We want our own closed-loop stepper motor in the NEMA 34 size for people who build or upgrade CNC routers and small mills. They buy it from our web shop and connect it to the driver they already have: two phases, 6 A each, 30 to 100 V. The rating is 12 N m at low speed, 1.8° a step, with a 1,000-line encoder. It should still turn at 1,700 rpm under light load. Belts pull 220 N sideways on the shaft 20 mm out from the mounting face, and screws push 60 N inward.

It has to bolt straight on: 73 mm pilot, M6 screws on a 69.6 mm square put in from the motor's side, and a 14 mm shaft 37 mm long with a 5 mm key. Stay within the 86 mm frame, 190 mm behind the mounting face and 65 mm from the shaft's axis at the cable outlet. Keep it under 6.5 kg. It needs two short tails, one with a four-pole GX16 plug and one with a 15-pin high-density D-sub. The workshops are dusty (IP40), a bit oily and up to 40 °C. Returns would kill us: parcels get dropped, about 50 g inside our foam, and people lift motors by the cables, so each tail must take a 100 N pull.

Plan on 20,000 a year at a works cost of about $70. The maker is a motor shop that stamps and winds in-house. Volume tooling is fine, but their moulds and casting dies only open straight, with no side slides. Final assembly is by hand, and the cables arrive with their plugs already fitted.

# The design

**What 12 N m asks of an 86 mm frame**

At 1.8° a step the rotor needs 50 teeth. At 1,700 rpm the iron then sees 1,700 × 50 / 60 = 1,417 Hz, so it must be laminated. The other loads are 220 N at the shaft, 60 N of thrust and the dropped parcel. The rotor weighs about 1.9 kg, so 50 g is 1.9 × 9.81 × 50 = 930 N.

| Choice | Taken | Alternative | Why it loses |
|---|---|---|---|
| Body | The stator stack is the body, clamped between two end bells | A tube with a 3 mm wall round the stack | Inside 86 mm it cuts the yoke from 6.0 to 3.3 mm, and adds a large part |
| Rotor | Four sets, each a magnet between two cores | One magnet between two 52 mm cores | 1,419 mm² of magnet face feeds 104 mm of teeth; four rings give 5,676 mm² |
| End position of the rotor | Threaded ring in front, spring behind | Fixed shoulder in front | The stack's length error, 0.25 mm from the sheets alone, would go into the encoder's gap |
| Encoder | Reflective reader facing a disc | Fork round the disc's rim | The disc could not be pushed on after the board |

**Teeth and winding**

The stator has eight poles of six teeth. Poles stand 45° apart, which is 6.25 tooth pitches, so each is a quarter pitch on from the last. Alternate poles form the two phases.

Each coil has 25 turns of two 0.8 mm wires. With an estimated 0.39 mWb a pole, torque is 50 × 4 × 25 × 0.39 mWb × 6 A × √2 = 16.5 N m before saturation, and an estimated 14.5 N m after it. A phase has about 30 m of 1.0 mm² conductor, or 0.51 ohm, so the cold winding loses 2 × 6² × 0.51 = 37 W.

The torque averaged over a step set the length, though a slow axis must also pass the weakest angle. A 112 mm stack with 93 mm of rotor teeth on three magnets would average an estimated 11.7 N m, 0.3 short. The stack is therefore 127 mm long and the rotor has 104 mm of teeth, for 11.7 × 104 / 93 = 13.1 N m. That sum holds only if the magnets keep up with the teeth: four rings give each millimetre of teeth 55 mm² of magnet face, against 46 in the shorter rotor.

A tab in the rotor sheet sits a quarter pitch off a tooth. Turning a core over moves its teeth half a pitch, so one die makes north and south cores. The shaft is austenitic stainless, because ordinary steel would bridge the magnets' poles.

**Keeping 0.1 mm of air**

The bore is 50 mm and the rotor 49.8 mm. Each bell has a 49.98 mm spigot that enters the bore, turned in the same chucking as its bearing seat. With the smallest bearings, the gap left cold is 0.100 − 0.008 (bore and rotor) − 0.018 (spigot play) − 0.0125 (spigot position) − 0.0195 (seat play) = about 0.04 mm. The bore is honed after winding and the rotor ground between centres.

Four M4 tie screws clamp the stack. At about 3.9 kN each, friction holds 4 × 3,900 × 0.1 × 0.04 = 62 N m against 12.

**Shaft, bearings and dropped parcels**

The bearings are 6203s, 142.5 mm apart. A 220 N pull 20 mm out puts 220 × 172 / 142.5 = 266 N on the front one, against a dynamic rating of about 9.5 kN. The shaft is weakest at its keyway. On the 11 mm circle left there, torsion is 46 MPa and bending 24 MPa, 83 MPa combined before notch effects; type 303 yields at roughly 240 MPa. Keyway factors of 2.1 and 3 on the full 14 mm give √(25² + 3 × 67²) = 119 MPa in fatigue, against roughly 200.

A wave washer in the rear bell pushes the rotor forward with 110 × (1.7 − 0.8) = 99 N, so 60 N of inward thrust doesn't move it. The front ring is run in until the washer lies flat, backed off 0.4 mm and locked. In a drop the rotor can move only that 0.4 mm rearward, and the disc then moves away from the reader.

**Encoder**

The disc faces the reader across 1.25 mm. This gap may scatter by an estimated 0.24 mm, just within the 1.0 to 1.5 mm I allow, so the chain of tolerances must be worked out; from 1.2 mm it could fall to 0.96. At a track radius of 19.06 mm, 1,000 lines have a pitch of 0.12 mm, which suits a 212-line-an-inch reader. Four counts a line give 20 counts a step. The hub stops on a shaft shoulder, so its position needs no fixture.

**Tails that arrive with plugs on**

Nothing can be threaded over the cables, so every cable opening is open on one side. A block and a saddle close on both jackets at two places, each half biting 0.7 mm. A slotted rubber grommet sits between these bites and seals. The phase leads drop into a notch in the rear bell that is open toward the stator.

**Materials and processes at 20,000 a year**

| Pieces | Material | Process and what it asks |
|---|---|---|
| Bells, rear cover | Aluminium A380 | Die-cast with straight draw and draft, then machined; cable seat and lead notch are milled |
| Stator and rotor sheets | M400-50A, 0.5 mm | One progressive die; rotor sheets come from the stator's bore; pegs interlock the packs |
| Shaft | Stainless 303 | Turned, milled, ground; relief grooves at ground shoulders |
| Bearing retainer | 11SMnPb30 | Turned, drilled, zinc plated |
| Disc hub | Aluminium 6061-T6 | Turned in one chucking, drilled |
| End insulators, bracket, cable block, saddle | PA6-GF30 | Two-plate moulds; all openings face the draw |
| Slot liners | PET | Extruded and cut |
| Grommet | NBR | Compression-moulded |
| Encoder board | FR4 | Etched and reflowed |

The cost aim decides the shared die. A motor needs 254 stator sheets and 208 rotor sheets, so most bore slugs become rotor. It also favours cast bells over bells milled from bar. Bearings, magnets, washer, code disc, reader, screws, key and finished tails are bought.

**Assembly and service**

1. Insulate and wind the stator, solder on the power tail, varnish and hone.
2. Press cores onto the shaft with unmagnetised rings glued between them, grind, magnetise the bare rotor, then press on the bearings.
3. Set the washer and stator on the rear bell. Lower the rotor in a wrap of 0.05 mm foil, draw the foil out, and fit the front bell and tie screws.
4. Set the retainer. Fit bracket, board and disc, and check the gap with a feeler.
5. Plug in the encoder lead; fit cover, saddle, grommet, block and key.

For encoder service the cable block comes off first, since two of its screws hold in the cover; four more screws then free the cover.

**Check against the brief**

| Target | Verdict |
|---|---|
| 12 N m at 6 A | Missed at the weakest shaft angle, by estimate: 10.7 N m. Not shown on average: 13.1 on sine current is an estimate within a tenth of 12, and warm magnets weaken; 14.5 holding. To be tested |
| 1,700 rpm, light load | To be tested; about 1.5 N m expected on 100 V, if the driver advances its phase against 347 V of back-EMF. Not shown at 30 V: the lowest supply for this speed must be worked out |
| 1.8°, 1,000 lines | Met: 200 steps, 4,000 counts |
| 220 N sideways, 60 N inward | Met for the shaft, at 119 MPa against roughly 200, and for the preload, at 99 N nominal; the air gap left when warm and loaded, an estimated 0.03 mm with full-size bearings and 0.005 less with the smallest, is to be tested |
| NEMA 34 face, M6 from behind | Met with socket-head screws, whose 10 mm heads clear the body by 0.3 mm; hexagon heads and washers don't fit |
| Shaft 14 × 37 mm, 5 mm key | Met, but the key is fitted 2.8 mm past the tip; 4.3 mm of keyway is free to drive it in |
| 86 mm frame; 190 mm; 65 mm | Met: 86, 187.5 and 57 mm |
| 6.5 kg | Estimated 6.3 kg without cables; to be weighed |
| 50 g drop, 100 N on a tail, IP40 | To be tested; the clamp should hold about 150 N when new, but how far warm jackets relax is still to be found |
| 40 °C workshop | To be tested; the encoder allows 85 °C, where the winding loses 37 × 1.25 = 46 W, so long work at full current needs the flange on metal, still to be sized. NBR and PA6 resist oil; the jackets' material must be specified |
| Driver, plugs, straight tools, hand assembly | Met for current, plug types, tools and assembly; the encoder's pin order is to be tested on buyers' drivers, and its line driver isn't in the model yet |
| $70 | Not costed, and needs quotes before release; served by the shared die, cast bells and the missing housing tube |

Two weak spots remain. Equal tooth pitches on stator and rotor leave an estimated 1.8 N m of detent torque; a different stator pitch would lower it but cost running torque. The weakest shaft angle gives only 9.6 × 104 / 93 = 10.7 N m; 12 N m there would take another 12 mm of teeth, and the 190 mm limit leaves 2.5; their 0.5 kg or so would also pass 6.5 kg. This stays open: the buyer has yet to say whether 12 N m may be an average, or the motor longer and heavier. The reader's permitted gap must also be confirmed.

design.py (build123d, millimetres) builds the pieces and their assembly, and ends with product, the parts list, where each made piece names the folder of its shop programs. Its other words: bodies: what moves as one, the first standing still; joins: how the copies of a body hold; joints: a tree, each at 0 in the pose drawn; flexible: thin and springy; cables: drawn only; order: each copy with the way it comes from, and how far; show: about six seconds of the product at work; stands: false if it is held, hung or bolted down; mounted: what a wall, door or bench holds; in_place: wound, tied or threaded where it sits; carries: the load of its use; yearly: how many are made in a year; spec: the ratings, loads, sizes and flows of such a product; drives: what moves each axis; tools: tool points with their payload; tolerances: datums, sizes and fits that matter, by piece. Part 1 of 2:

FILE: design.py
"""NEMA 34 closed-loop hybrid stepper motor: 12 N m, two phases of 6 A, 1.8 deg a step, 1000-line encoder."""

from functools import cache
from math import atan2, cos, degrees, pi, radians, sin, sqrt, tan

from build123d import *


# ---- Frame. Stations (_X) are measured along the shaft from the flange face.
FRAME, FLANGE_R, FLANGE_T, EAR_CHAMFER = 86, 5, 8.5, 0.6
STEP, STEP_X = 84, 12.5
RELIEF, RELIEF_R, EDGE_R = 29.5, 5, 3
SHOULDER_X, END_X, CROWN_D, CROWN_SLOPE = 184, 187.5, 80, 45
PILOT_D, PILOT_H = 73, 1.6  # NEMA 34 pilot
MOUNT_PITCH, MOUNT_D = 69.6, 6.5  # NEMA 34 mounting holes
STACK_X, STACK_L, REAR_BELL_L = 17, 127, 19  # seams between bells, stack and cover
STACK_END = STACK_X + STACK_L
COVER_X = STACK_END + REAR_BELL_L
DRAFT = 1  # on the outer walls of the castings and mouldings
CORE_DRAFT, STOCK, GATE_STOCK, LEAD_IN = 3, 0.5, 0.8, 0.5  # cores and machining stock
CAST_R, CORE_R, SEAT_CORNER = 1.5, 0.8, 0.4  # cast corners

# ---- Bells
ROOM, ROOM_R = 38.5, 3  # octagonal room for the end turns
FRONT_WALL, REAR_WALL, REAR_HUB_WALL = 4, 1.5, 2.5  # the plateau adds to both rear walls
SPIGOT_D, SPIGOT_H, SPIGOT_RELIEF, BOSS_D = 49.98, 2, 0.4, 51  # the spigots enter the stator bore
SPIGOT_POSITION = 0.025  # to the bearing seat, which is turned in the same chucking
RECESS_D, RECESS_HUB_D, RECESS_FLOOR = 67, 50, 0.5  # inside the pilot
TIE_U, TIE_V, TIE_SEAT, TIE_L, TIE_THREAD, TIE_CLEAR, TIE_HEAD_D = 37.3, 23.5, 3.6, 155, 20, 4.5, 8.8
SPOT_FACE_D = 8.5  # bare seats under the tie screws' heads
FRONT_CORE_D, FRONT_CORE_L, REAR_CORE_D, REAR_CORE_L = 4.2, 11, 5.5, 8.5  # cored holes in the corner lobes
PIN_CORE_D, PIN_CORE_L = 2.3, 7  # cored leads for the tap drills in the rear bell
PLATEAU_D, PLATEAU_H, SHAFT_HOLE_D = 76.4, 1.5, 16  # the plateau centres the cover
LEAD_NOTCH_Y, LEAD_NOTCH_W, LEAD_NOTCH_R, LEAD_NOTCH_DEPTH = 3.5, 12, 3, 6.5  # open toward the stator, so the phase leads drop in
M3_DRILL, M3_CLEAR, M4_DRILL, POINT = 2.5, 3.4, 3.3, 118
M3_TAP, M3_DEPTH = 7.5, 9.5  # blind M3 holes

# ---- Cover
COVER_WALL, COVER_DRAFT, COVER_FILLET = 3, 2, 2.5
COVER_SEAT, COVER_HEAD_D, COVER_SCREW_L, COVER_CORE_D = 6, 6.4, 12, 3
NOTCH_W, NOTCH_L = 11, 10

# ---- Bearings: two 6203 ZZ, both pressed on the bare rotor. A wave washer pushes the rotor against a threaded ring in the front bell.
# The ring is run in until the washer lies flat, then backed off by END_FLOAT and locked. That sets preload, end clearance and
# encoder gap from the rear bell, whatever the stack's length; the ring and the shaft's tip take its error, 0.4 at most.
BEARING_BORE, BEARING_D, BEARING_W, INNER_RING_D, SHIELD_D, SHIELD_SINK = 17, 40, 12, 24.4, 33, 0.3
BALL_CIRCLE, BALL_D, RING_EDGE = 29, 6.7, 0.6
SEAT_D, JOURNAL_D = 40.02, 17.01  # sliding seats, open toward the stator, and press-fit journals
FRONT_BEARING_X, REAR_BEARING_X = 3.5, STACK_END + 2
COLLAR_X = FRONT_BEARING_X + BEARING_W
WAVE_OD, WAVE_ID, WAVE_T, WAVE_FREE, WAVE_SQUEEZE, WAVES = 39.1, 33, 0.4, 1.7, 0.2, 4  # 110 N a mm
END_FLOAT, WAVE_SEAT_D = 0.4, 31  # only a push of over 100 N takes the float up
WAVE_GAP = WAVE_T + END_FLOAT
RETAINER_D, RETAINER_PITCH, RETAINER_T, RETAINER_BORE, RETAINER_RELIEF = 42, 1, 4.5, 15, 1.5  # M42 x 1
SPANNER_PITCH, SPANNER_D = 25, 3
UNDERCUT_X, UNDERCUT_W, UNDERCUT_D = 3.5, 2, 42.4

# ---- Laminations. The die interlocks them into packs and ends each pack by its measured height, within half a sheet.
SHEET, LOCK_D, LOCK_H, LOCK_GRIP = 0.5, 2, 0.25, 0.02  # half-sheared pegs, tight in the next sheet's pits
STATOR_LOCK_AT, ROTOR_LOCK_AT = 40, 17  # four a sheet, on the diagonals
STATOR_SHEETS = round(STACK_L / SHEET)

# ---- Stator: eight poles of six teeth
BORE_D, AIR_GAP, POLES, POLE_TEETH, TEETH = 50, 0.1, 8, 6, 50
POLE_W, SHOE, YOKE, SLOT_R = 10, 27.8, 36.7, 0.5
SLOT_MOUTH = 2.6  # the winding needle's lane, which stays this wide between the finished coils and parts the phases
GULLET_W, GULLET_DEPTH, GULLET_FLANK, GULLET_R = 2.1, 1.2, 20, 0.3  # the teeth widen toward their roots, which then saturate later
COAT = 0.3  # epoxy on the outside of the stack
TOOTH_PITCH, POLE_PITCH = 360 / TEETH, 360 / POLES
LINER_T, LINER_R, LINER_TIP = 0.5, 0.3, 1.5
INSULATOR_T, INSULATOR_H, INSULATOR_PLAY, INSULATOR_RIM, RIM_R, GUARD_T = 1.5, 9.5, 0.05, 37.8, 2, 1.2
LINER_L = STACK_L + 2 * INSULATOR_T
COIL_TURNS, COIL_IN, COIL_TIP, COIL_EDGE = 25, 28.4, 26.8, 0.5  # 2 x 0.8 mm wire: 25 mm2 of copper in 54 mm2 a side, 46 %
COIL_OUT, COIL_BED = YOKE - LINER_T, POLE_W / 2 + LINER_T
SLEEVE_D, SLEEVE_L, SLEEVE_AT = 3, 8, 33.8  # soldered and sleeved lead joints

# ---- Rotor: four sets of two cores and a magnet, stacked to length within 0.5. It ends 2 short of the rear spigot.
ROTOR_D = BORE_D - 2 * AIR_GAP
ROTOR_X, ROTOR_SETS, CORE_L, ROTOR_BORE = 20, 4, 13, 21
ROTOR_BORE_BAND = [-0.035, 0.025]  # the punched bore is tight on its seat all through this band
MAGNET_OD, MAGNET_BORE, MAGNET_T = 47.5, 21.2, 4
SPLINE_W, SPLINE_FLOOR, SPLINE_FLARE, TAB_W, TAB_TIP, TAB_R = 5, 8.7, 2, 4.98, 8.9, 0.3  # the tab clocks each core
CORE_SHEETS = round(CORE_L / SHEET)
SET_PITCH = 2 * CORE_L + MAGNET_T

# ---- Shaft
SHAFT_D, TIP_X, TIP_CHAMFER = 14, -37, 1
KEY_W, KEY_L, KEY_X, KEYWAY_END = 5, 30, -39.8, -5.5  # DIN 6885 A 5 x 5 x 30, in a keyway that is open at the tip
KEYWAY_W, KEYWAY_DEPTH, TIP_TAP, TIP_DEPTH = 4.97, 3, 12, 15  # P9 keyway and M4 in the tip
JOURNAL_X, COLLAR_D, CORE_SEAT_D, NECK_X, NECK_D = 2.5, 24, 21.05, 158.5, 12  # the cores are 0.05 tight on their seat
STUB_D, STUB_END, FLAT_X, FLAT_AT = 7.98, 182.5, 177.5, 3.5
CENTRE_D, TIP_CENTRE_D, GROOVE_W, GROOVE_DEPTH = 3, 5.5, 1.3, 0.25  # 60 deg centres and reliefs for grinding

# ---- Encoder
BRACKET_X = COVER_X + PLATEAU_H
BRACKET_T, BRACKET_PCD, BRACKET_SCREW_L, COLLAR_OD, COLLAR_ID, COLLAR_L = 1.6, 46, 8, 15.8, 13.5, 2
POST_AT, POST_D, POST_H, POST_HOLE, PEG_D, PEG_H, RIB_T, RIB_H = 27.5, 5, 5.5, 1.75, 2, 2, 1.2, 3.5
SCREW_POSTS, PEG_POSTS = (45, 225), (135, 305)  # uneven, so that the board goes on one way only
BOARD_D, BOARD_T, BOARD_FLAT, BOARD_BORE, BOARD_SCREW_HOLE, BOARD_PEG_HOLE = 62, 1.6, 28, 15, 2.5, 2.2
BOARD_X = BRACKET_X + POST_H
BOARD_TOP = BOARD_X + BOARD_T
TRACK_R, READER, READER_GAP = 19.06, (5.1, 4, 1.6), 1.25  # AEDR-8300, 1000 lines at 212 an inch; the stub's shoulder sets the gap
READER_TURN = -90  # emitter and detector lie on a radius, along the disc's bars, with the emitter toward the shaft
LENS_H, EMITTER_LENS, DETECTOR_LENS = 0.6, (1.4, 1.6), (-1, 2.6)  # each lens: place along the package, and diameter
DISC_D, DISC_T, DISC_BORE = 42, 0.6, 14.04
HUB_BORE, HUB_PILOT_D, HUB_PILOT_L, HUB_FLANGE_D, HUB_FLANGE_T, HUB_D, HUB_L = 8, 14, 1.3, 24, 1.5, 18, 8.5
DISC_X = BOARD_TOP + READER[2] + READER_GAP
HUB_X = DISC_X + DISC_T - HUB_PILOT_L
SET_SCREW_AT, SET_SCREW_L = 5.6, 5
HEADER, HEADER_PITCH, HEADER_WAYS = (10.75, 4.05, 4.25), 1.25, 6  # JST GH
HEADER_AT, LATCH_AT, LATCH_W, LATCH_T, LATCH_BARB = 27, 1.4, 4, 0.4, 0.4
HEADER_POCKET, HOUSING, HOUSING_OUT = (8.8, 2.6, 2.9), (8.75, 2.85, 4.15), 3.1

# ---- Cable block: heights count from its seat
BLOCK_X, BLOCK_L, BLOCK_H, BLOCK_BASE, BLOCK_BROW, BLOCK_TOP_X, BLOCK_TOP_L = 144.5, 31, 14.5, 6.5, 9, 4, 20
BLOCK_SCREWS, BLOCK_RECESS = (6, 22), 6.2
BLOCK_W, BLOCK_SCREW_Y, BLOCK_WALL, BLOCK_R, BLOCK_HEAD_SEAT, BLOCK_SCREW_L = 37, 14, 2, 1.5, 5.7, 10
BLOCK_BOSS, BLOCK_RIB_X, BLOCK_RIB_T = 4.4, 5, 1.8
BLOCK_CORE_X, BLOCK_CORE_YS, BLOCK_CORE_D, BLOCK_CORE_L = 2.4, (12, 16.2), 1.8, 4.5  # cores in the front corners
BLOCK_SEAT, SEAT_PLAY, SEAT_R = 42.5, 0.3, 3  # milled flat across the draft of bell and cover
# The block's front wall and rib and the saddle's cradles each bite 0.7 into both jackets: about 150 N of hold on each cable.
CLAMP_BITE, CLAMP_MOUTH, CABLE_PLAY, CRADLE_H, PAD_W, PAD_H = 0.7, 0.5, 0.3, 2.6, 4, 1
REBATE_W, SADDLE_T, SADDLE_DEPTH, SADDLE_WALL, SADDLE_PLAY, SADDLE_SLIT = 22, 1.5, 4, 1, 0.1, 2.2
GROMMET_W, GROMMET_T, GROMMET_GRIP, GROMMET_SQUEEZE = 19, 2.4, 0.6, 0.9

# ---- Cables: diameter, then first bend, slant and second bend of the S
POWER_D, POWER_BEND_X, POWER_S = 7, 89, (9, 15, 10, 124)
SIGNAL_D, SIGNAL_BEND_X, SIGNAL_S = 7.5, 105.5, (14, 19, 18, 135)
POWER_H, SIGNAL_H = 4.2, 4.4  # the jackets lie beside the body, not in it
CABLE_Y, POWER_END, SIGNAL_END = 4.4, 154, 161  # the jackets end well behind the clamp
LEAD_D, LEAD_BEND, LINK_D, WIRE_D, WIRE_BEND = 1.8, 5.5, 1.1, 1, 3.5
GX_X, GX_L, GX_NOSE_D, GX_NOSE_L, GX_RING_D, GX_RING_L = -15, 39, 12, 5, 19, 9.5  # GX16-4, round about its axis
GX_BODY_D, GX_COLLAR_D, GX_COLLAR, GX_TAIL_D = 14.5, 15.5, (22.5, 29.5), 11.5
GX_PCD, GX_SOCKET_D, GX_THREAD = 7, 2, 16
SUB_X, SUB_L, SUB_T, SUB_SHELL_L, SUB_SHELL_H, SUB_RIM_L, SUB_R = -13.5, 48, 17, 6, 9.1, 2, 2  # DE-15, alike above and below
SUB_BODY_END, SUB_BARREL_D, SUB_BARREL_END, SUB_TAIL_D, SUB_NECK_D, SUB_RIBS, SUB_RIB_L, SUB_RIB_PITCH = 36.5, 10, 28.5, 14, 10, 4, 2.2, 3.2
SUB_W, SUB_BODY_W, SUB_SHELL_W, SUB_FLANGE, SUB_SCREWS, SUB_PIN_D, SUB_PITCH = 35, 15.6, 17.8, (30.8, 12.5, 0.5), 25, 0.76, (2.29, 1.98)
KNOB_D, KNOB_L, KNOB_FLUTES, JACK_D, JACK_TIP = 9, 16, 16, 2.8, 1  # 4-40 UNC thumbscrews


def drop(height, s):
    """How far below the shaft a cable runs after its S."""
    first, slant, second, turn = s
    return BLOCK_SEAT + height + (first + second) * (1 - cos(radians(turn))) + slant * sin(radians(turn))


AXIS = drop(SIGNAL_H, SIGNAL_S) + SUB_T / 2
UP, DOWN = (Align.CENTER, Align.CENTER, Align.MIN), (Align.CENTER, Align.CENTER, Align.MAX)


def turned(point, angle):
    x, y = point
    return x * cos(radians(angle)) - y * sin(radians(angle)), x * sin(radians(angle)) + y * cos(radians(angle))


def slope(height, angle):
    return height * tan(radians(angle))


QUARTERS = range(0, 360, 90)
MOUNTS = [turned((MOUNT_PITCH / 2, MOUNT_PITCH / 2), a) for a in QUARTERS]
LEFT_LOBES = [turned((TIE_U, TIE_V), a) for a in QUARTERS]
RIGHT_LOBES = [turned((TIE_U, -TIE_V), a) for a in QUARTERS]
POLE_ANGLES = [k * POLE_PITCH - 90 for k in range(POLES)]
SLOT_ANGLES = [a + POLE_PITCH / 2 for a in POLE_ANGLES]
STATOR_GULLETS = [a + (k - POLE_TEETH / 2 + 1) * TOOTH_PITCH for a in POLE_ANGLES for k in range(POLE_TEETH - 1)]
# The teeth stand a quarter pitch off the tab, so a sheet that is turned over is half a pitch on.
ROTOR_GULLETS = [(k + 1 / 4) * TOOTH_PITCH for k in range(TEETH)]
STATOR_LOCKS, ROTOR_LOCKS = [[turned((radius, 0), a + 45) for a in QUARTERS] for radius in (STATOR_LOCK_AT, ROTOR_LOCK_AT)]
BRACKET_HOLES = [(side * BRACKET_PCD / 2, 0) for side in (-1, 1)]
BOARD_SCREWS = [turned((POST_AT, 0), a) for a in SCREW_POSTS]
BOARD_PEGS = [turned((POST_AT, 0), a) for a in PEG_POSTS]
BLOCK_HOLES = [(x, side * BLOCK_SCREW_Y) for x in BLOCK_SCREWS for side in (-1, 1)]


# ---- Shared sketches and features


def frame_corners(inset=0):
    """The body's outline with its four reliefs, as corners (x, y, radius)."""
    side, wall = FRAME / 2 - inset, RELIEF - inset
    edge = EDGE_R - inset
    quarter = [(side, wall, edge), (wall, wall, RELIEF_R + inset), (wall, side, edge)]
    return [(*turned((x, y), a), r) for a in QUARTERS for x, y, r in quarter]


def rounded(corners, z=0):
    """A face through corners (x, y, radius) at height z."""
    anticlockwise = sum(a[0] * b[1] - a[1] * b[0] for a, b in zip(corners, corners[1:] + corners[:1])) > 0
    with BuildSketch(Plane.XY.offset(z)) as sketch:
        Polygon(*[c[:2] for c in (corners if anticlockwise else corners[::-1])], align=None)
        for radius in sorted({c[2] for c in corners} - {0}):
            spots = [Vector(x, y) for x, y, r in corners if r == radius]
            fillet([v for v in sketch.vertices() if any((Vector(v) - s).length < 1e-4 for s in spots)], radius)
    return sketch.sketch


def octagon(apothem, radius=0):
    return [(*turned((apothem / cos(pi / POLES), 0), a), radius) for a in SLOT_ANGLES]


def slot_corners(inset, tip):
    """One winding slot about +x, from the tip of one pole shoe round to the other, drawn inset from the iron."""
    half = POLE_PITCH / 2
    side = POLE_W / 2 + inset
    neck = (SHOE + inset - side * sin(radians(half))) / cos(radians(half))
    lower = [(SHOE + inset, -tip), turned((neck, side), -half), turned((YOKE - inset, side), -half)]
    return [*lower, ((YOKE - inset) / cos(radians(half)), 0), *[(x, -y) for x, y in reversed(lower)]]


def slot_punch():
    """The slot with its mouth, which opens into the bore."""
    tip, *bottom, other_tip = slot_corners(0, SLOT_MOUTH / 2)
    mouth = BORE_D / 2 - 1
    return [(mouth, tip[1], 0), (*tip, 0), *[(*c, SLOT_R) for c in bottom], (*other_tip, 0), (mouth, other_tip[1], 0)]


def gullet(radius, way, beyond=0.2):
    """The gap between two teeth on +x, cut outward (way 1) or inward (-1) from that radius. It begins a little beyond their tips."""
    mouth, floor = GULLET_W / 2 + slope(beyond, GULLET_FLANK), GULLET_W / 2 - slope(GULLET_DEPTH, GULLET_FLANK)
    start, end = radius - way * beyond, radius + way * GULLET_DEPTH
    return [(start, -way * mouth, 0), (end, -way * floor, GULLET_R), (end, way * floor, GULLET_R), (start, way * mouth, 0)]


def lathe_section(points):
    """A half section to revolve about z, through corners (radius, z) or (radius, z, fillet)."""
    return Plane.XZ * rounded([(*p, 0)[:3] for p in points])


def cone(d, start, end, angle, edge=0):
    """A round core or boss: d at start, narrowing by the angle toward its end, whose edge may be rounded."""
    return Solid.revolve(lathe_section([(0, start), (d / 2, start), (d / 2 - slope(abs(end - start), angle), end, edge), (0, end)]).face(), 360, Axis.Z)


def through_core(d, top, bottom, angle):
    """A cored hole of d at its top, narrowest where the die's halves meet."""
    waist = d - 2 * slope(top + GATE_STOCK, angle)
    return cone(d, top, -GATE_STOCK, angle).fuse(cone(waist + 2 * slope(-GATE_STOCK - bottom, 10), bottom, -GATE_STOCK, 10))


def blind_hole(thread, tapped, drill, depth):
    """A tapped hole from z = 0 downward, with the drill's point."""
    point = depth + drill / 2 / tan(radians(POINT / 2))
    section = [(0, 0), (thread / 2, 0), (thread / 2, -tapped), (drill / 2, -tapped), (drill / 2, -depth), (0, -point)]
    return Solid.revolve(lathe_section(section).face(), 360, Axis.Z)


def end_turn_room(floor, rim):
    """The cored room of a bell, round its bearing boss."""
    boss_root = BOSS_D + 2 * slope(rim - floor, CORE_DRAFT)
    with BuildPart() as room:
        extrude(rounded(octagon(ROOM + slope(STOCK, CORE_DRAFT), ROOM_R)), amount=rim + STOCK - floor, taper=CORE_DRAFT)
        add(cone(boss_root, rim + STOCK - floor, 0, CORE_DRAFT), mode=Mode.SUBTRACT)
        fillet(room.edges().group_by(Axis.Z)[-1], CAST_R)
    return room.part.mirror(Plane.XY.offset((rim + STOCK) / 2))


def spigot_stock(rim):
    """The top of a bearing boss as cast."""
    return cone(BOSS_D - 2 * slope(STOCK, CORE_DRAFT), rim + STOCK, rim + SPIGOT_H + STOCK, CORE_DRAFT / 2)


def spigot_cut(rim):
    """What is turned off a bell's stator side: the rim, and the spigot with its lead-in."""
    top, r = rim + SPIGOT_H, SPIGOT_D / 2
    relief = [(BOSS_D / 2 + 2, rim), (BOSS_D / 2 + 1, rim - SPIGOT_RELIEF), (r, rim - SPIGOT_RELIEF)]
    return lathe_section([(FRAME, rim), *relief, (r, top - LEAD_IN), (r - LEAD_IN, top), (0, top), (0, top + 1), (FRAME, top + 1)])


def underside(z=0):
    """The plane of the cable block's seat on a casting: x across, y along the casting, z outward."""
    return Plane((0, -BLOCK_SEAT, z), x_dir=(1, 0, 0), z_dir=(0, -1, 0))


# ---- Castings


SEAT_START = UNDERCUT_X + UNDERCUT_W


def retainer_core():
    """The retainer's bore as cast. It opens toward the pilot, and meets the bearing seat's core."""
    return cone(RETAINER_D - RETAINER_PITCH - STOCK, -PILOT_H - STOCK, SEAT_START - STOCK, CORE_DRAFT)


@cache
def front_bell_casting():
    face, top = -GATE_STOCK, STACK_X + SPIGOT_H + STOCK
    with BuildPart() as part:
        with BuildSketch(Plane.XY.offset(face)):
            RectangleRounded(FRAME + 2 * slope(GATE_STOCK, DRAFT), FRAME + 2 * slope(GATE_STOCK, DRAFT), FLANGE_R)
        extrude(amount=FLANGE_T - face, taper=DRAFT)
        extrude(part.faces().sort_by(Axis.Z)[-1], amount=EAR_CHAMFER, taper=45)
        with BuildSketch(Plane.XY.offset(FLANGE_T + EAR_CHAMFER)):
            RectangleRounded(STEP, STEP, FLANGE_R)
        extrude(amount=STEP_X - FLANGE_T - EAR_CHAMFER, taper=DRAFT)
        fillet(part.edges().group_by(Axis.Z)[-1], LEAD_IN)
        extrude(rounded(frame_corners(slope(FLANGE_T, DRAFT)), FLANGE_T), amount=STACK_X + STOCK - FLANGE_T, taper=DRAFT)
        add(end_turn_room(FRONT_WALL, STACK_X), mode=Mode.SUBTRACT)
        add(spigot_stock(STACK_X))
        add(cone(PILOT_D + 2 * STOCK, face, -PILOT_H - STOCK, CORE_DRAFT))
        bottom, wall = -PILOT_H - STOCK, slope(RECESS_FLOOR + PILOT_H + STOCK, 30)
        recess = [(RECESS_HUB_D / 2 - wall, bottom), (RECESS_D / 2, bottom), (RECESS_D / 2 - wall, RECESS_FLOOR, CORE_R), (RECESS_HUB_D / 2, RECESS_FLOOR, CORE_R)]
        revolve(lathe_section(recess), Axis.Z, mode=Mode.SUBTRACT)
        add(retainer_core(), mode=Mode.SUBTRACT)
        add(cone(BEARING_D - STOCK, top, SEAT_START - STOCK, COVER_DRAFT), mode=Mode.SUBTRACT)
        with Locations(*MOUNTS):
            add(cone(MOUNT_D - STOCK / 2, STEP_X, face, COVER_DRAFT), mode=Mode.SUBTRACT)
        with Locations(*LEFT_LOBES, *RIGHT_LOBES):
            add(cone(FRONT_CORE_D, STACK_X + STOCK, STACK_X - FRONT_CORE_L, CORE_DRAFT, CORE_R), mode=Mode.SUBTRACT)
        with Locations(*LEFT_LOBES):
            add(cone(TIE_HEAD_D + 2 * slope(TIE_SEAT - face, CORE_DRAFT), face, TIE_SEAT - STOCK, CORE_DRAFT, SEAT_CORNER), mode=Mode.SUBTRACT)
    return part.part


def make_front_bell():
    pilot, mouth, top = PILOT_D / 2, RETAINER_D / 2, STACK_X + SPIGOT_H
    with BuildPart() as part:
        add(front_bell_casting())
        revolve(spigot_cut(STACK_X), Axis.Z, mode=Mode.SUBTRACT)
        face = [(FRAME, 0), (pilot, 0), (pilot, LEAD_IN - PILOT_H), (pilot - LEAD_IN, -PILOT_H), (0, -PILOT_H), (0, -PILOT_H - 1), (FRAME, -PILOT_H - 1)]
        revolve(lathe_section(face), Axis.Z, mode=Mode.SUBTRACT)
        seat = [(0, top), (SEAT_D / 2 + LEAD_IN, top), (SEAT_D / 2, top - LEAD_IN), (SEAT_D / 2, SEAT_START)]
        undercut = [(UNDERCUT_D / 2, SEAT_START), (UNDERCUT_D / 2, UNDERCUT_X), (mouth, UNDERCUT_X)]
        revolve(lathe_section([*seat, *undercut, (mouth, 0.3 - PILOT_H), (mouth + 0.3, -PILOT_H), (0, -PILOT_H)]), Axis.Z, mode=Mode.SUBTRACT)
        with Locations(*MOUNTS):
            Hole(MOUNT_D / 2)
        with Locations(*LEFT_LOBES):
            Hole(TIE_CLEAR / 2)
            Cylinder(SPOT_FACE_D / 2, TIE_SEAT, align=UP, mode=Mode.SUBTRACT)
    return part.part


# The rear bell stands on its cover face; z runs toward the stator.
WAVE_FLOOR = COVER_X - (REAR_BEARING_X + BEARING_W + WAVE_GAP)


@cache
def rear_bell_casting():
    face, top = -GATE_STOCK, REAR_BELL_L + SPIGOT_H + STOCK
    with BuildPart() as part:
        extrude(rounded(frame_corners(-slope(GATE_STOCK, DRAFT)), face), amount=REAR_BELL_L + STOCK - face, taper=DRAFT)
        add(end_turn_room(REAR_WALL, REAR_BELL_L), mode=Mode.SUBTRACT)
        add(spigot_stock(REAR_BELL_L))
        add(cone(PLATEAU_D + 2 * STOCK, face, -PLATEAU_H - STOCK, CORE_DRAFT))
        add(cone(BEARING_D - STOCK, top, WAVE_FLOOR + STOCK, COVER_DRAFT, CORE_R), mode=Mode.SUBTRACT)
        add(cone(WAVE_SEAT_D, WAVE_FLOOR + STOCK, REAR_HUB_WALL, 30, CORE_R), mode=Mode.SUBTRACT)
        add(through_core(SHAFT_HOLE_D - STOCK, REAR_HUB_WALL, -PLATEAU_H - STOCK, CORE_DRAFT), mode=Mode.SUBTRACT)
        with Locations(*LEFT_LOBES, *RIGHT_LOBES):
            add(cone(REAR_CORE_D, REAR_BELL_L + STOCK, REAR_BELL_L - REAR_CORE_L, CORE_DRAFT, CORE_R), mode=Mode.SUBTRACT)
            add(cone(PIN_CORE_D, face, PIN_CORE_L, COVER_DRAFT, SEAT_CORNER), mode=Mode.SUBTRACT)
    return part.part


def make_rear_bell():
    plateau, hole, top = PLATEAU_D / 2, SHAFT_HOLE_D / 2, REAR_BELL_L + SPIGOT_H
    with BuildPart() as part:
        add(rear_bell_casting())
        revolve(spigot_cut(REAR_BELL_L), Axis.Z, mode=Mode.SUBTRACT)
        face = [(FRAME, 0), (plateau, 0), (plateau, LEAD_IN - PLATEAU_H), (plateau - LEAD_IN, -PLATEAU_H), (0, -PLATEAU_H), (0, -PLATEAU_H - 1), (FRAME, -PLATEAU_H - 1)]
        revolve(lathe_section(face), Axis.Z, mode=Mode.SUBTRACT)
        seat = [(SEAT_D / 2, WAVE_FLOOR), (hole, WAVE_FLOOR), (hole, LEAD_IN - PLATEAU_H), (hole + LEAD_IN, -PLATEAU_H), (0, -PLATEAU_H)]
        revolve(lathe_section([(0, top), (SEAT_D / 2 + LEAD_IN, top), (SEAT_D / 2, top - LEAD_IN), *seat]), Axis.Z, mode=Mode.SUBTRACT)
        with Locations(*RIGHT_LOBES):
            Hole(4 / 2)
        with Locations(*LEFT_LOBES):
            Hole(3 / 2)
        with Locations(*[Location((x, y, -PLATEAU_H), (180, 0, 0)) for x, y in BRACKET_HOLES]):
            add(blind_hole(3, M3_TAP, M3_DRILL, M3_DEPTH), mode=Mode.SUBTRACT)
        with BuildSketch(underside(REAR_BELL_L / 2)):
            Rectangle(BLOCK_W + 2 * SEAT_PLAY, REAR_BELL_L)
        extrude(amount=1, mode=Mode.SUBTRACT)
        with BuildSketch(underside(REAR_BELL_L / 2)):
            Rectangle(REBATE_W, REAR_BELL_L)
        extrude(amount=-SADDLE_T, mode=Mode.SUBTRACT)
        with BuildSketch(underside(REAR_WALL)):
            with Locations((LEAD_NOTCH_Y, 0)):
                RectangleRounded(LEAD_NOTCH_W, 2 * REAR_BELL_L, LEAD_NOTCH_R, align=(Align.CENTER, Align.MIN))
        extrude(amount=-LEAD_NOTCH_DEPTH, mode=Mode.SUBTRACT)
        with BuildSketch(underside(COVER_X - BLOCK_X - BLOCK_SCREWS[0])):
            with GridLocations(2 * BLOCK_SCREW_Y, 0, 2, 1):
                Circle(3 / 2)
        extrude(amount=ROOM - CAST_R - 1 - BLOCK_SEAT, mode=Mode.SUBTRACT)
    return part.part


COVER_L = SHOULDER_X - COVER_X


@cache
def cover_cores():
    """The room inside the cover, and the notch that the encoder lead leaves by."""
    face, ceiling, lobe, corners = -GATE_STOCK, COVER_L - COVER_WALL, RELIEF - COVER_WALL, []
    for a in QUARTERS:  # the wall under the cable block is thicker, for its screws
        side, top = [ROOM if wall % 360 == 270 else FRAME / 2 - COVER_WALL for wall in (a, a + 90)]
        corners += [(*turned(c, a), COVER_FILLET) for c in ((side, lobe), (ROOM * sqrt(2) - lobe, lobe), (ROOM * sqrt(2) - top, top))]
    with BuildPart() as room:
        extrude(rounded(corners, face), amount=ceiling - face, taper=COVER_DRAFT)
        fillet(room.edges().group_by(Axis.Z)[-1], COVER_FILLET / 2)
        add(cone(CROWN_D - 3 * COVER_WALL + 1, ceiling, END_X - COVER_X - COVER_WALL, CROWN_SLOPE, CAST_R))
    with BuildPart() as notch:
        with BuildSketch(Plane((CABLE_Y, -FRAME / 2, face))):
            Rectangle(NOTCH_W, 4 * COVER_WALL)
        extrude(amount=NOTCH_L - face, taper=COVER_DRAFT)
        fillet(notch.edges().group_by(Axis.Z)[-1].filter_by(Axis.Y), CAST_R)
    return room.part, notch.part


@cache
def cover_casting():
    face = -GATE_STOCK
    with BuildPart() as part:
        extrude(rounded(frame_corners(-slope(GATE_STOCK, DRAFT)), face), amount=COVER_L - face, taper=DRAFT)
        fillet(part.edges().group_by(Axis.Z)[-1], LEAD_IN)
        add(cone(CROWN_D, COVER_L, END_X - COVER_X, CROWN_SLOPE))
        add(cover_cores(), mode=Mode.SUBTRACT)
        with Locations(*RIGHT_LOBES):
            add(cone(COVER_HEAD_D + 2 * slope(COVER_L - COVER_SEAT, COVER_DRAFT), COVER_L, COVER_SEAT, COVER_DRAFT, SEAT_CORNER), mode=Mode.SUBTRACT)
            add(cone(COVER_CORE_D, face, COVER_SEAT / 2, CORE_DRAFT, CORE_R), mode=Mode.SUBTRACT)
    return part.part


SEAT_END = BLOCK_X + BLOCK_L + SEAT_R - COVER_X


def make_rear_cover():
    with BuildPart() as part:
        add(cover_casting())
        split(bisect_by=Plane.XY, keep=Keep.TOP)
        with Locations(*RIGHT_LOBES):
            Hole(M3_CLEAR / 2)
        with BuildSketch(underside()):
            RectangleRounded(BLOCK_W + 2 * SEAT_PLAY, 2 * SEAT_END, SEAT_R)
        extrude(amount=1, mode=Mode.SUBTRACT)
        with BuildSketch(underside(BLOCK_X + BLOCK_SCREWS[1] - COVER_X)):
            with GridLocations(2 * BLOCK_SCREW_Y, 0, 2, 1):
                Circle(3 / 2)
        extrude(amount=ROOM - 1 - BLOCK_SEAT, mode=Mode.SUBTRACT)
    return part.part


def make_bearing_retainer():
    r, bore, relief = RETAINER_D / 2, RETAINER_BORE / 2, RETAINER_T - RETAINER_RELIEF
    with BuildPart() as part:
        outside = [(r - LEAD_IN, 0), (r, LEAD_IN), (r, RETAINER_T - LEAD_IN), (r - LEAD_IN, RETAINER_T)]
        revolve(lathe_section([(bore, 0), *outside, (SHIELD_D / 2, RETAINER_T), (SHIELD_D / 2, relief), (bore, relief)]), Axis.Z)
        with GridLocations(SPANNER_PITCH, 0, 2, 1):
            Hole(SPANNER_D / 2)
    return part.part


# ---- Stator


def interlocked(sheet, locks):
    """A sheet with a pit under each of its pegs."""
    with BuildPart() as part:
        add(sheet)
        with Locations(*locks):
            Cylinder(LOCK_D / 2, LOCK_H, align=UP, mode=Mode.SUBTRACT)
            with Locations((0, 0, SHEET)):
                Cylinder((LOCK_D + LOCK_GRIP) / 2, LOCK_H, align=UP)
    return part.part


def pierced(sheet, locks):
    """The sheet that ends a pack: its holes take the last pegs, and it has none of its own."""
    with BuildPart() as part:
        add(sheet)
        with Locations(*locks):
            Hole(LOCK_D / 2)
    return part.part


@cache
def stator_sheet():
    with BuildPart() as part:
        with BuildSketch():
            add(rounded(frame_corners(COAT)))
            Circle(BORE_D / 2, mode=Mode.SUBTRACT)
            with PolarLocations(0, POLES, SLOT_ANGLES[0]):
                add(rounded(slot_punch()), mode=Mode.SUBTRACT)
            with Locations(*[Rot(0, 0, a) for a in STATOR_GULLETS]):
                add(rounded(gullet(BORE_D / 2, 1)), mode=Mode.SUBTRACT)
            with Locations(*LEFT_LOBES):
                Circle(TIE_CLEAR / 2, mode=Mode.SUBTRACT)
        extrude(amount=SHEET)
    return part.part


def make_stator_lamination():
    return interlocked(stator_sheet(), STATOR_LOCKS)


def make_stator_end_lamination():
    return pierced(stator_sheet(), STATOR_LOCKS)


def make_stack_coat():
    """The epoxy that the finished stack is coated with as one piece. It seals the sheets' edges."""
    with BuildPart() as part:
        with BuildSketch():
            add(rounded(frame_corners()))
            add(rounded(frame_corners(COAT)), mode=Mode.SUBTRACT)
        extrude(amount=STACK_L)
    return part.part


def make_slot_liner():
    """It lines the slot from tip to tip, and runs on through both end insulators, which it locates."""
    def side(inset, radius):
        first, *bottom, last = slot_corners(inset, LINER_TIP)
        return [(*first, 0), *[(*c, radius) for c in bottom], (*last, 0)]
    with BuildPart() as part:
        extrude(rounded(side(0, LINER_R + LINER_T) + side(LINER_T, LINER_R)[::-1]), amount=LINER_L, dir=(0, 0, 1))
    return part.part


def make_end_insulator():
    """A plate with the slots' outline. A guard on each pole shoe and a rim on the yoke keep the end turns between them."""
    tip, neck = [turned(p, POLE_PITCH / 2) for p in slot_corners(-INSULATOR_PLAY, LINER_TIP)[:2]]
    back_tip = turned((SHOE - INSULATOR_PLAY - GUARD_T, -LINER_TIP), POLE_PITCH / 2)
    half = [(neck[0] - GUARD_T / cos(pi / POLES), neck[1]), back_tip, tip, neck]
    guard = [(x, -y, 0) for x, y in reversed(half)] + [(x, y, 0) for x, y in half]
    window, wall = YOKE + INSULATOR_PLAY, INSULATOR_H - INSULATOR_T
    with BuildPart() as part:
        with BuildSketch():
            add(rounded(octagon(INSULATOR_RIM, RIM_R)))
            add(rounded(octagon(window, RIM_R / 2)), mode=Mode.SUBTRACT)
            with PolarLocations(0, POLES):
                add(rounded(guard))
                with Locations((neck[0], 0)):
                    Rectangle(window + LEAD_IN - neck[0], 2 * neck[1], align=(Align.MIN, Align.CENTER))
        extrude(amount=INSULATOR_T)
        with BuildPart():
            extrude(rounded(octagon(INSULATOR_RIM, RIM_R), INSULATOR_T), amount=wall, taper=DRAFT * 0.6)
            extrude(rounded(octagon(window + slope(wall, DRAFT * 0.6), RIM_R / 2), INSULATOR_H), amount=-wall, taper=DRAFT * 0.6, mode=Mode.SUBTRACT)
        horn = extrude(rounded(guard, INSULATOR_T), amount=wall, dir=(0, 0, 1), taper=DRAFT, mode=Mode.PRIVATE)
        with PolarLocations(0, POLES):
            add(horn)
    return part.part


def coil_build(radius):
    """How deep the turns lie at that distance along the pole: from the liner out to the needle's lane."""
    return slope(radius, POLE_PITCH / 2) - SLOT_MOUTH / 2 / cos(pi / POLES) - COIL_BED


def make_coil():
    """Wound tight on the liners of the pole on +x, from the back of its shoe to the yoke, and over both insulators."""
    build, shoe = coil_build(COIL_OUT), COIL_BED + (COIL_IN - COIL_TIP) / tan(pi / POLES)
    with BuildPart() as part:
        with BuildSketch(Plane.YZ.offset(COIL_OUT)):
            with Locations((0, STACK_L / 2)):
                RectangleRounded(2 * (COIL_BED + build), LINER_L + 2 * build, build)
        extrude(amount=COIL_TIP - COIL_OUT, taper=POLE_PITCH / 2)
        fillet(part.edges().group_by(Axis.X)[-1], COIL_EDGE)
        with BuildSketch(Plane.YZ.offset(COIL_TIP)):
            with Locations((0, STACK_L / 2)):
                Rectangle(2 * COIL_BED, LINER_L)
        extrude(amount=COIL_OUT - COIL_TIP, mode=Mode.SUBTRACT)
        chamfer(part.faces().sort_by(Axis.X)[-1].inner_wires()[0].edges(), LINER_R)
        with BuildSketch():
            Polygon((COIL_TIP, -shoe), (COIL_IN, -COIL_BED), (COIL_IN, COIL_BED), (COIL_TIP, shoe), align=None)
        extrude(amount=2 * STACK_L, both=True, mode=Mode.SUBTRACT)
    return part.part


def make_lead_joint():
    with BuildPart() as part:
        Cylinder(SLEEVE_D / 2, SLEEVE_L, rotation=(90, 0, 0))
        chamfer(part.edges().filter_by(GeomType.CIRCLE), LEAD_IN)
    return part.part


# ---- Rotor. Keyways, tabs and the flat lie on the -x side.

# Each half of the shaft steps up from its end to the collar: diameter, from, to, chamfer, and whether it is ground
FRONT_STEPS = [(SHAFT_D, TIP_X, JOURNAL_X, TIP_CHAMFER, True), (JOURNAL_D, JOURNAL_X, COLLAR_X, LEAD_IN, True), (COLLAR_D, COLLAR_X, ROTOR_X, LEAD_IN, False)]
REAR_STEPS = [(STUB_D, STUB_END, HUB_X, LEAD_IN, False), (NECK_D, HUB_X, NECK_X, LEAD_IN, False),
              (JOURNAL_D, NECK_X, REAR_BEARING_X, LEAD_IN, True), (CORE_SEAT_D, REAR_BEARING_X, ROTOR_X, LEAD_IN, True)]


def stepped(steps):
    """The outline of those steps; a ground one ends in a relief groove at its shoulder."""
    points = []
    for d, start, end, edge, ground in steps:
        r, way = d / 2, 1 if end > start else -1
        groove = end - way * GROOVE_W
        points += [(r - edge, start), (r, start + way * edge)]
        points += [(r, groove), (r - GROOVE_DEPTH, groove), (r - GROOVE_DEPTH, end)] if ground else [(r, end)]
    return points


def make_shaft():
    def flank(distance):
        return Plane((-distance, 0, 0), x_dir=(0, 0, 1), z_dir=(-1, 0, 0))
    with BuildPart() as part:
        tip = [(0, TIP_X + slope(TIP_CENTRE_D / 2, 60)), (TIP_CENTRE_D / 2, TIP_X)]
        stub = [(CENTRE_D / 2, STUB_END), (0, STUB_END - slope(CENTRE_D / 2, 60))]
        revolve(lathe_section([*tip, *stepped(FRONT_STEPS), *stepped(REAR_STEPS)[::-1], *stub]), Axis.Z)
        with Locations(Location((0, 0, TIP_X), (180, 0, 0))):
            add(blind_hole(4, TIP_TAP, M4_DRILL, TIP_DEPTH), mode=Mode.SUBTRACT)
        with BuildSketch(flank(SHAFT_D / 2 - KEYWAY_DEPTH)):
            with Locations((TIP_X, 0)):
                SlotOverall(2 * (KEYWAY_END - TIP_X), KEYWAY_W)
        with BuildSketch(flank(SPLINE_FLOOR)):
            with Locations((COLLAR_X, 0)):
                Rectangle(REAR_BEARING_X - COLLAR_X, SPLINE_W, align=(Align.MIN, Align.CENTER))
            throat, mouth = (REAR_BEARING_X - SPLINE_FLARE, SPLINE_W / 2), (REAR_BEARING_X, SPLINE_W / 2 + LEAD_IN)
            Polygon(mouth, throat, (throat[0], -throat[1]), (mouth[0], -mouth[1]), align=None)
        with BuildSketch(flank(FLAT_AT)):
            with Locations((FLAT_X, 0)):
                Rectangle(STUB_END - FLAT_X, STUB_D, align=(Align.MIN, Align.CENTER))
        extrude(amount=COLLAR_D, mode=Mode.SUBTRACT)
    return part.part


def make_key():
    with BuildPart() as part:
        with BuildSketch(Plane.YZ):
            with Locations((0, KEY_L / 2)):
                SlotOverall(KEY_L, KEY_W, rotation=90)
        extrude(amount=-KEY_W)
    return part.part


@cache
def rotor_sheet():
    with BuildPart() as part:
        with BuildSketch():
            Circle(ROTOR_D / 2)
            Circle(ROTOR_BORE / 2, mode=Mode.SUBTRACT)
            with Locations((-ROTOR_BORE / 2, 0)):
                RectangleRounded(ROTOR_BORE - 2 * TAB_TIP, TAB_W, TAB_R)
            with PolarLocations(0, TEETH, ROTOR_GULLETS[0]):
                add(rounded(gullet(ROTOR_D / 2, -1)), mode=Mode.SUBTRACT)
        extrude(amount=SHEET)
    return part.part


def make_rotor_lamination():
    return interlocked(rotor_sheet(), ROTOR_LOCKS)


def make_rotor_end_lamination():
    return pierced(rotor_sheet(), ROTOR_LOCKS)


def ring(outside, inside, thickness):
    with BuildPart() as part:
        Cylinder(outside / 2, thickness, align=UP)
        Hole(inside / 2)
    return part.part


def make_ring_magnet():
    return ring(MAGNET_OD, MAGNET_BORE, MAGNET_T)


def make_inner_ring():
    with BuildPart() as part:
        add(ring(INNER_RING_D, BEARING_BORE, BEARING_W))
        chamfer(part.edges().filter_by(GeomType.CIRCLE).group_by(SortBy.RADIUS)[0], RING_EDGE)
        with Locations((0, 0, BEARING_W / 2)):
            Torus(BALL_CIRCLE / 2, BALL_D / 2 + 0.02, mode=Mode.SUBTRACT)
    return part.part


def make_outer_ring():
    with BuildPart() as part:
        add(ring(BEARING_D, INNER_RING_D + 0.2, BEARING_W))
        chamfer(part.edges().filter_by(GeomType.CIRCLE).group_by(SortBy.RADIUS)[-1], RING_EDGE)
        with Locations((0, 0, 0), (0, 0, BEARING_W)):
            Cylinder(SHIELD_D / 2, 2 * SHIELD_SINK, mode=Mode.SUBTRACT)
        with Locations((0, 0, BEARING_W / 2)):
            Torus(BALL_CIRCLE / 2, BALL_D / 2)
    return part.part


def make_wave_washer():
    """Its crests press on the outer ring and on the floor of the rear bell's pocket."""
    swing, count = (WAVE_GAP + WAVE_SQUEEZE - WAVE_T) / 2, 12 * WAVES

    def rim(d):
        points = [(*turned((d / 2, 0), 360 * k / count), swing * cos(2 * pi * WAVES * k / count) - WAVE_T / 2) for k in range(count)]
        return Edge.make_spline([Vector(p) for p in points], periodic=True, parameters=list(range(count + 1)))
    with BuildPart() as part:
        add(Solid.extrude(Face.make_surface_from_curves(rim(WAVE_ID), rim(WAVE_OD)), (0, 0, WAVE_T)))
    return part.part


# ---- Encoder


def make_encoder_bracket():
    with BuildPart() as part:
        Cylinder(BOARD_D / 2, BRACKET_T, align=UP)
        pilot = [(0, 0), (COLLAR_OD / 2, 0), (COLLAR_OD / 2, 0.3 - COLLAR_L), (COLLAR_OD / 2 - 0.3, -COLLAR_L), (0, -COLLAR_L)]
        revolve(lathe_section(pilot), Axis.Z)
        lean = slope(RIB_H - BRACKET_T, DRAFT)
        rib = [(POST_AT - RIB_T / 2, BRACKET_T), (POST_AT + RIB_T / 2, BRACKET_T), (POST_AT + RIB_T / 2 - lean, RIB_H), (POST_AT - RIB_T / 2 + lean, RIB_H)]
        revolve(lathe_section(rib), Axis.Z)
        with Locations(*BOARD_SCREWS):
            add(cone(POST_D, BRACKET_T, POST_H, DRAFT))
            add(cone(POST_HOLE + slope(POST_H, DRAFT), POST_H, 0, DRAFT), mode=Mode.SUBTRACT)
        with Locations(*BOARD_PEGS):
            add(cone(POST_D - BRACKET_T, BRACKET_T, POST_H, DRAFT))
            add(cone(PEG_D, POST_H, POST_H + PEG_H, CORE_DRAFT))
        add(cone(COLLAR_ID + 2 * slope(BRACKET_T + COLLAR_L, DRAFT), BRACKET_T, -COLLAR_L, DRAFT), mode=Mode.SUBTRACT)
        with Locations(*BRACKET_HOLES):
            Hole(M3_CLEAR / 2)
    return part.part

def make_encoder_board():
    with BuildPart() as part:
        with BuildSketch():
            Circle(BOARD_D / 2)
            with Locations((0, -BOARD_FLAT)):
                Rectangle(BOARD_D, BOARD_D, align=(Align.CENTER, Align.MAX), mode=Mode.SUBTRACT)
            Circle(BOARD_BORE / 2, mode=Mode.SUBTRACT)
            with Locations(*BOARD_SCREWS):
                Circle(BOARD_SCREW_HOLE / 2, mode=Mode.SUBTRACT)
            with Locations(*BOARD_PEGS):
                Circle(BOARD_PEG_HOLE / 2, mode=Mode.SUBTRACT)
        extrude(amount=BOARD_T)
    return part.part


def make_encoder_reader():
    """The emitter is at its +x end."""
    length, width, height = READER
    with BuildPart() as part:
        Box(length, width, height - LENS_H, align=UP)
        for x, d in (EMITTER_LENS, DETECTOR_LENS):
            with Locations((x, 0)):
                add(cone(d, height - LENS_H, height, 30))
    return part.part


def make_encoder_header():
    """Its mouth lies at y = 0 and faces -y; the pocket stands low in it, which keys the plug."""
    with BuildPart() as part:
        Box(*HEADER, align=(Align.CENTER, Align.MIN, Align.MIN))
        with Locations((0, 0, LEAD_IN)):
            Box(*HEADER_POCKET, align=(Align.CENTER, Align.MIN, Align.MIN), mode=Mode.SUBTRACT)
        with BuildSketch(Plane.YZ):
            Polygon((0, HEADER[2]), (LATCH_AT, HEADER[2]), (LATCH_AT, HEADER[2] + LATCH_BARB), align=None)
        extrude(amount=LATCH_W / 2, both=True)
    return part.part


def make_header_plug():
    width, nose, back = HOUSING
    with BuildPart() as part:
        with Locations((0, 0, LEAD_IN)):
            Box(width, HEADER_POCKET[1], nose, align=(Align.CENTER, Align.MIN, Align.MIN))
            Box(width, HOUSING_OUT, back, align=(Align.CENTER, Align.MAX, Align.MIN))
        hook, under, root = LATCH_AT + 0.05, HEADER[2] + LATCH_BARB + 0.2, 1 - HOUSING_OUT
        with BuildSketch(Plane.YZ):
            Polygon((-HOUSING_OUT, back), (root, back), (root, under), (hook, under), (hook, HEADER[2] + 0.05), (hook + LATCH_AT, under),
                    (hook + LATCH_AT, under + LATCH_T), (-HOUSING_OUT, under + LATCH_T), align=None)
        extrude(amount=LATCH_W / 2, both=True)
    return part.part


def make_disc_hub():
    bore, seat, back = HUB_BORE / 2, HUB_PILOT_L, HUB_PILOT_L + HUB_FLANGE_T
    with BuildPart() as part:
        pilot = [(bore, 0.3), (bore + 0.3, 0), (HUB_PILOT_D / 2 - 0.3, 0), (HUB_PILOT_D / 2, 0.3), (HUB_PILOT_D / 2, seat)]
        body = [(HUB_D / 2, back), (HUB_D / 2, HUB_L - LEAD_IN), (HUB_D / 2 - LEAD_IN, HUB_L), (bore, HUB_L)]
        revolve(lathe_section([*pilot, (HUB_FLANGE_D / 2, seat), (HUB_FLANGE_D / 2, back), *body]), Axis.Z)
        with Locations(Location((0, 0, SET_SCREW_AT), (0, -90, 0))):
            Cylinder(3 / 2, HUB_D, align=UP, mode=Mode.SUBTRACT)
    return part.part


def make_code_disc():
    with BuildPart() as part:
        add(ring(DISC_D, DISC_BORE, DISC_T))
        chamfer(part.edges().group_by(Axis.Z)[-1].sort_by(SortBy.RADIUS)[0], DISC_T / 2)
    return part.part


# ---- Cable block. It lies on z = 0 with its cable end at x = 0; the power cable is on +y.

BLOCK_CABLES = [(CABLE_Y, POWER_H, POWER_D), (-CABLE_Y, SIGNAL_H, SIGNAL_D)]


def block_body(wall=0):
    """The block's outer shape, or with a wall the room inside it."""
    def line(a, b):
        run, rise = b[0] - a[0], b[1] - a[1]
        length = sqrt(run**2 + rise**2)
        return rise / length, -run / length, (rise * a[0] - run * a[1]) / length + wall

    def inset(points):
        lines = [(0, 1, 0), *[line(a, b) for a, b in zip(points, points[1:])], (0, 1, 0)]
        return [((c * e - b * f) / (a * e - b * d), (a * f - c * d) / (a * e - b * d)) for (a, b, c), (d, e, f) in zip(lines, lines[1:])]
    half, lean = BLOCK_W / 2, slope(BLOCK_BASE, DRAFT)
    top = half - (BLOCK_H - BLOCK_BASE)
    side = [(0, 0), (slope(BLOCK_BROW, DRAFT), BLOCK_BROW), (BLOCK_TOP_X, BLOCK_H), (BLOCK_TOP_X + BLOCK_TOP_L, BLOCK_H), (BLOCK_L - lean, BLOCK_BASE), (BLOCK_L, 0)]
    end = [(-half, 0), (lean - half, BLOCK_BASE), (-top, BLOCK_H), (top, BLOCK_H), (half - lean, BLOCK_BASE), (half, 0)]
    with BuildPart() as body:
        with BuildSketch(Plane.XZ):
            Polygon(*inset(side), align=None)
        extrude(amount=half, both=True)
        with BuildSketch(Plane.YZ):
            Polygon(*inset(end), align=None)
        extrude(amount=BLOCK_L, both=True, mode=Mode.INTERSECT)
    return body.part


def screw_bay(x, y, radius, start, end, flare):
    """A bay round a block screw that is open to the side: radius at start, wider by flare at end."""
    way = 1 if y > 0 else -1
    sections = []
    for z, r in ((start, radius), (end, radius + flare)):
        with BuildSketch(Plane.XY.offset(z)) as section:
            with Locations((x, y + way * BLOCK_W / 4)):
                SlotCenterToCenter(BLOCK_W / 2, 2 * r, rotation=90)
        sections.append(section.sketch.face())
    return Solid.make_loft([s.outer_wire() for s in sections], ruled=True)


CLAMP_END = BLOCK_RIB_X + BLOCK_RIB_T


def bell_mouth(y, height, d):
    """Eases the clamp's outer edge, where the jacket leaves it."""
    return Plane.YZ * Pos(y, height) * cone(d - 2 * (CLAMP_BITE - CLAMP_MOUTH), 0, 2 * CLAMP_MOUTH, 45)


def cable_arch(y, height, d):
    """The notch for a cable in the block's front wall and rib. Its crown is lower than the jacket."""
    r, centre = (d + CABLE_PLAY) / 2, height - CLAMP_BITE - CABLE_PLAY / 2
    with BuildPart() as arch:
        with BuildSketch(Plane.YZ.offset(-1)):
            with BuildLine():
                ThreePointArc((y - r, centre), (y, centre + r), (y + r, centre))
                Polyline((y + r, centre), (y + r + slope(centre, DRAFT), 0), (y - r - slope(centre, DRAFT), 0), (y - r, centre))
            make_face()
        extrude(amount=CLAMP_END + 1.5, dir=(1, 0, 0))
        add(bell_mouth(y, height, d))
    return arch.part


@cache
def block_core():
    """The room under the block, between its screw bosses and the rib behind the grommet."""
    with BuildPart() as core:
        add(block_body(BLOCK_WALL))
        for x, y in BLOCK_HOLES:
            add(screw_bay(x, y, BLOCK_BOSS - slope(BLOCK_H, DRAFT), 0, BLOCK_H, slope(BLOCK_H, DRAFT)), mode=Mode.SUBTRACT)
        lean = slope(BLOCK_H, DRAFT / 2)
        with BuildSketch(Plane.XZ):
            Polygon((BLOCK_RIB_X + lean, 0), (BLOCK_RIB_X + BLOCK_RIB_T - lean, 0), (BLOCK_RIB_X + BLOCK_RIB_T, BLOCK_H), (BLOCK_RIB_X, BLOCK_H), align=None)
        extrude(amount=BLOCK_W, both=True, mode=Mode.SUBTRACT)
        for side in (-1, 1):
            with BuildSketch(Plane.YZ):
                Polygon((side * (GROMMET_W / 2 + 0.3), 0), (side * GROMMET_W / 2, BLOCK_H), (side * BLOCK_W, BLOCK_H), (side * BLOCK_W, 0), align=None)
            extrude(amount=BLOCK_RIB_X + BLOCK_RIB_T / 2, dir=(1, 0, 0), mode=Mode.SUBTRACT)
    return core.part


def block_pins():
    """The holes for the block's screws, and the cores that keep its front corners from sinking."""
    screw = cone(M3_CLEAR + 2 * slope(BLOCK_HEAD_SEAT, DRAFT), 0, BLOCK_HEAD_SEAT, DRAFT)
    corner = cone(BLOCK_CORE_D, 0, BLOCK_CORE_L, DRAFT, SEAT_CORNER)
    return [Pos(x, y) * screw for x, y in BLOCK_HOLES] + [Pos(BLOCK_CORE_X, side * y) * corner for y in BLOCK_CORE_YS for side in (-1, 1)]


def make_cable_block():
    with BuildPart() as part:
        add(block_body())
        fillet([e for e in part.edges() if e.bounding_box().min.Z < 0.1 < e.bounding_box().max.Z], BLOCK_R / 3)
        add(block_core(), mode=Mode.SUBTRACT)
        add([cable_arch(*cable) for cable in BLOCK_CABLES], mode=Mode.SUBTRACT)
        for x, y in BLOCK_HOLES:
            add(screw_bay(x, y, BLOCK_RECESS / 2, BLOCK_BASE, BLOCK_H, slope(BLOCK_H - BLOCK_BASE, DRAFT)), mode=Mode.SUBTRACT)
        with Locations(*[(x, y, BLOCK_HEAD_SEAT) for x, y in BLOCK_HOLES]):
            Cylinder(BLOCK_RECESS / 2 - 0.1, BLOCK_BASE - BLOCK_HEAD_SEAT, align=UP, mode=Mode.SUBTRACT)
        add(block_pins(), mode=Mode.SUBTRACT)
    return part.part


def make_cable_saddle():
    """The lower half of the clamp. Its plate bridges the rear bell's notch, and its frame lines the notch round the phase leads, which go in by a slit."""
    front, back = STACK_END - BLOCK_X + SADDLE_PLAY, COVER_X - REAR_WALL - BLOCK_X - SADDLE_PLAY
    half, radius = LEAD_NOTCH_W / 2 - SADDLE_PLAY, LEAD_NOTCH_R - SADDLE_PLAY

    def room(start, end, wall, corner):
        left, right = LEAD_NOTCH_Y - half + wall, LEAD_NOTCH_Y + half - wall
        return rounded([(start, left, 0), (end, left, corner), (end, right, corner), (start, right, 0)], -SADDLE_DEPTH)
    with BuildPart() as part:
        extrude(room(front, back, 0, radius), amount=SADDLE_DEPTH, dir=(0, 0, 1))
        with Locations((front, 0)):
            Box(CLAMP_END - front, REBATE_W - 2 * SADDLE_PLAY, SADDLE_T, align=(Align.MIN, Align.CENTER, Align.MAX))
        extrude(room(CLAMP_END, back - SADDLE_WALL, SADDLE_WALL, radius - SADDLE_WALL), amount=SADDLE_DEPTH, dir=(0, 0, 1), mode=Mode.SUBTRACT)
        extrude(room(BLOCK_WALL, BLOCK_RIB_X, SADDLE_WALL, 0), amount=SADDLE_DEPTH - SADDLE_T, dir=(0, 0, 1), mode=Mode.SUBTRACT)
        with Locations((CLAMP_END, LEAD_NOTCH_Y - half)):
            Box(SADDLE_SLIT, 2 * SADDLE_WALL, SADDLE_DEPTH, align=(Align.MIN, Align.CENTER, Align.MAX), mode=Mode.SUBTRACT)
        for y, height, d in BLOCK_CABLES:
            with BuildPart():
                for start, end in ((0, BLOCK_WALL), (BLOCK_RIB_X, CLAMP_END)):
                    with Locations((start, y)):
                        Box(end - start, d, CRADLE_H, align=(Align.MIN, Align.CENTER, Align.MIN))
                with Locations((0, y, height + CLAMP_BITE + CABLE_PLAY / 2)):
                    Cylinder((d + CABLE_PLAY) / 2, 2 * CLAMP_END, rotation=(0, 90, 0), mode=Mode.SUBTRACT)
                add(bell_mouth(y, height, d), mode=Mode.SUBTRACT)
            with Locations((BLOCK_WALL, y)):
                Box(BLOCK_RIB_X - BLOCK_WALL, PAD_W, PAD_H, align=(Align.MIN, Align.CENTER, Align.MIN))
    return part.part


def make_grommet():
    """It seals the entry. Its holes are under the jackets' size and open toward the saddle, whose pads close them, so it pushes on over
    the finished cables. It stands higher than its room, and is thinner, to swell."""
    with BuildPart() as part:
        with Locations((BLOCK_RIB_X, 0, 0)):
            Box(GROMMET_T, GROMMET_W, BLOCK_H, align=(Align.MAX, Align.CENTER, Align.MIN))
        add(Pos(0, 0, GROMMET_SQUEEZE) * block_body(BLOCK_WALL) + block_body(BLOCK_WALL), mode=Mode.INTERSECT)
        with BuildSketch(Plane.YZ):
            for y, height, d in BLOCK_CABLES:
                with Locations((y, height)):
                    Circle((d - GROMMET_GRIP) / 2)
                    Rectangle(PAD_W, height, align=(Align.CENTER, Align.MAX))
        extrude(amount=BLOCK_L, mode=Mode.SUBTRACT)
    return part.part


# ---- Plugs, from their mating faces along +z


def make_power_plug_insert():
    with BuildPart() as part:
        Cylinder(GX_NOSE_D / 2, GX_NOSE_L + GX_RING_L, align=UP)
        with PolarLocations(GX_PCD / 2, 4, 45):
            Cylinder(GX_SOCKET_D / 2, GX_RING_L, align=UP, mode=Mode.SUBTRACT)
        with Locations((0, GX_NOSE_D / 2)):
            Cylinder(GX_SOCKET_D / 2, GX_RING_L, align=UP, mode=Mode.SUBTRACT)
    return part.part


def make_power_plug_ring():
    r, start, end = GX_RING_D / 2, GX_NOSE_L, GX_NOSE_L + GX_RING_L
    middle = (start + end) / 2
    with BuildPart() as part:
        groove = [(r, middle - 0.4), (r - 0.4, middle), (r, middle + 0.4)]
        inside = [(GX_BODY_D / 2, end + 1), (GX_BODY_D / 2, end - 1), (GX_THREAD / 2, end - 1)]
        revolve(lathe_section([(GX_THREAD / 2, start), (r - 0.3, start), (r, start + 0.3), *groove, (r, end), (GX_THREAD / 2, end + 1), *inside]), Axis.Z)
    return part.part
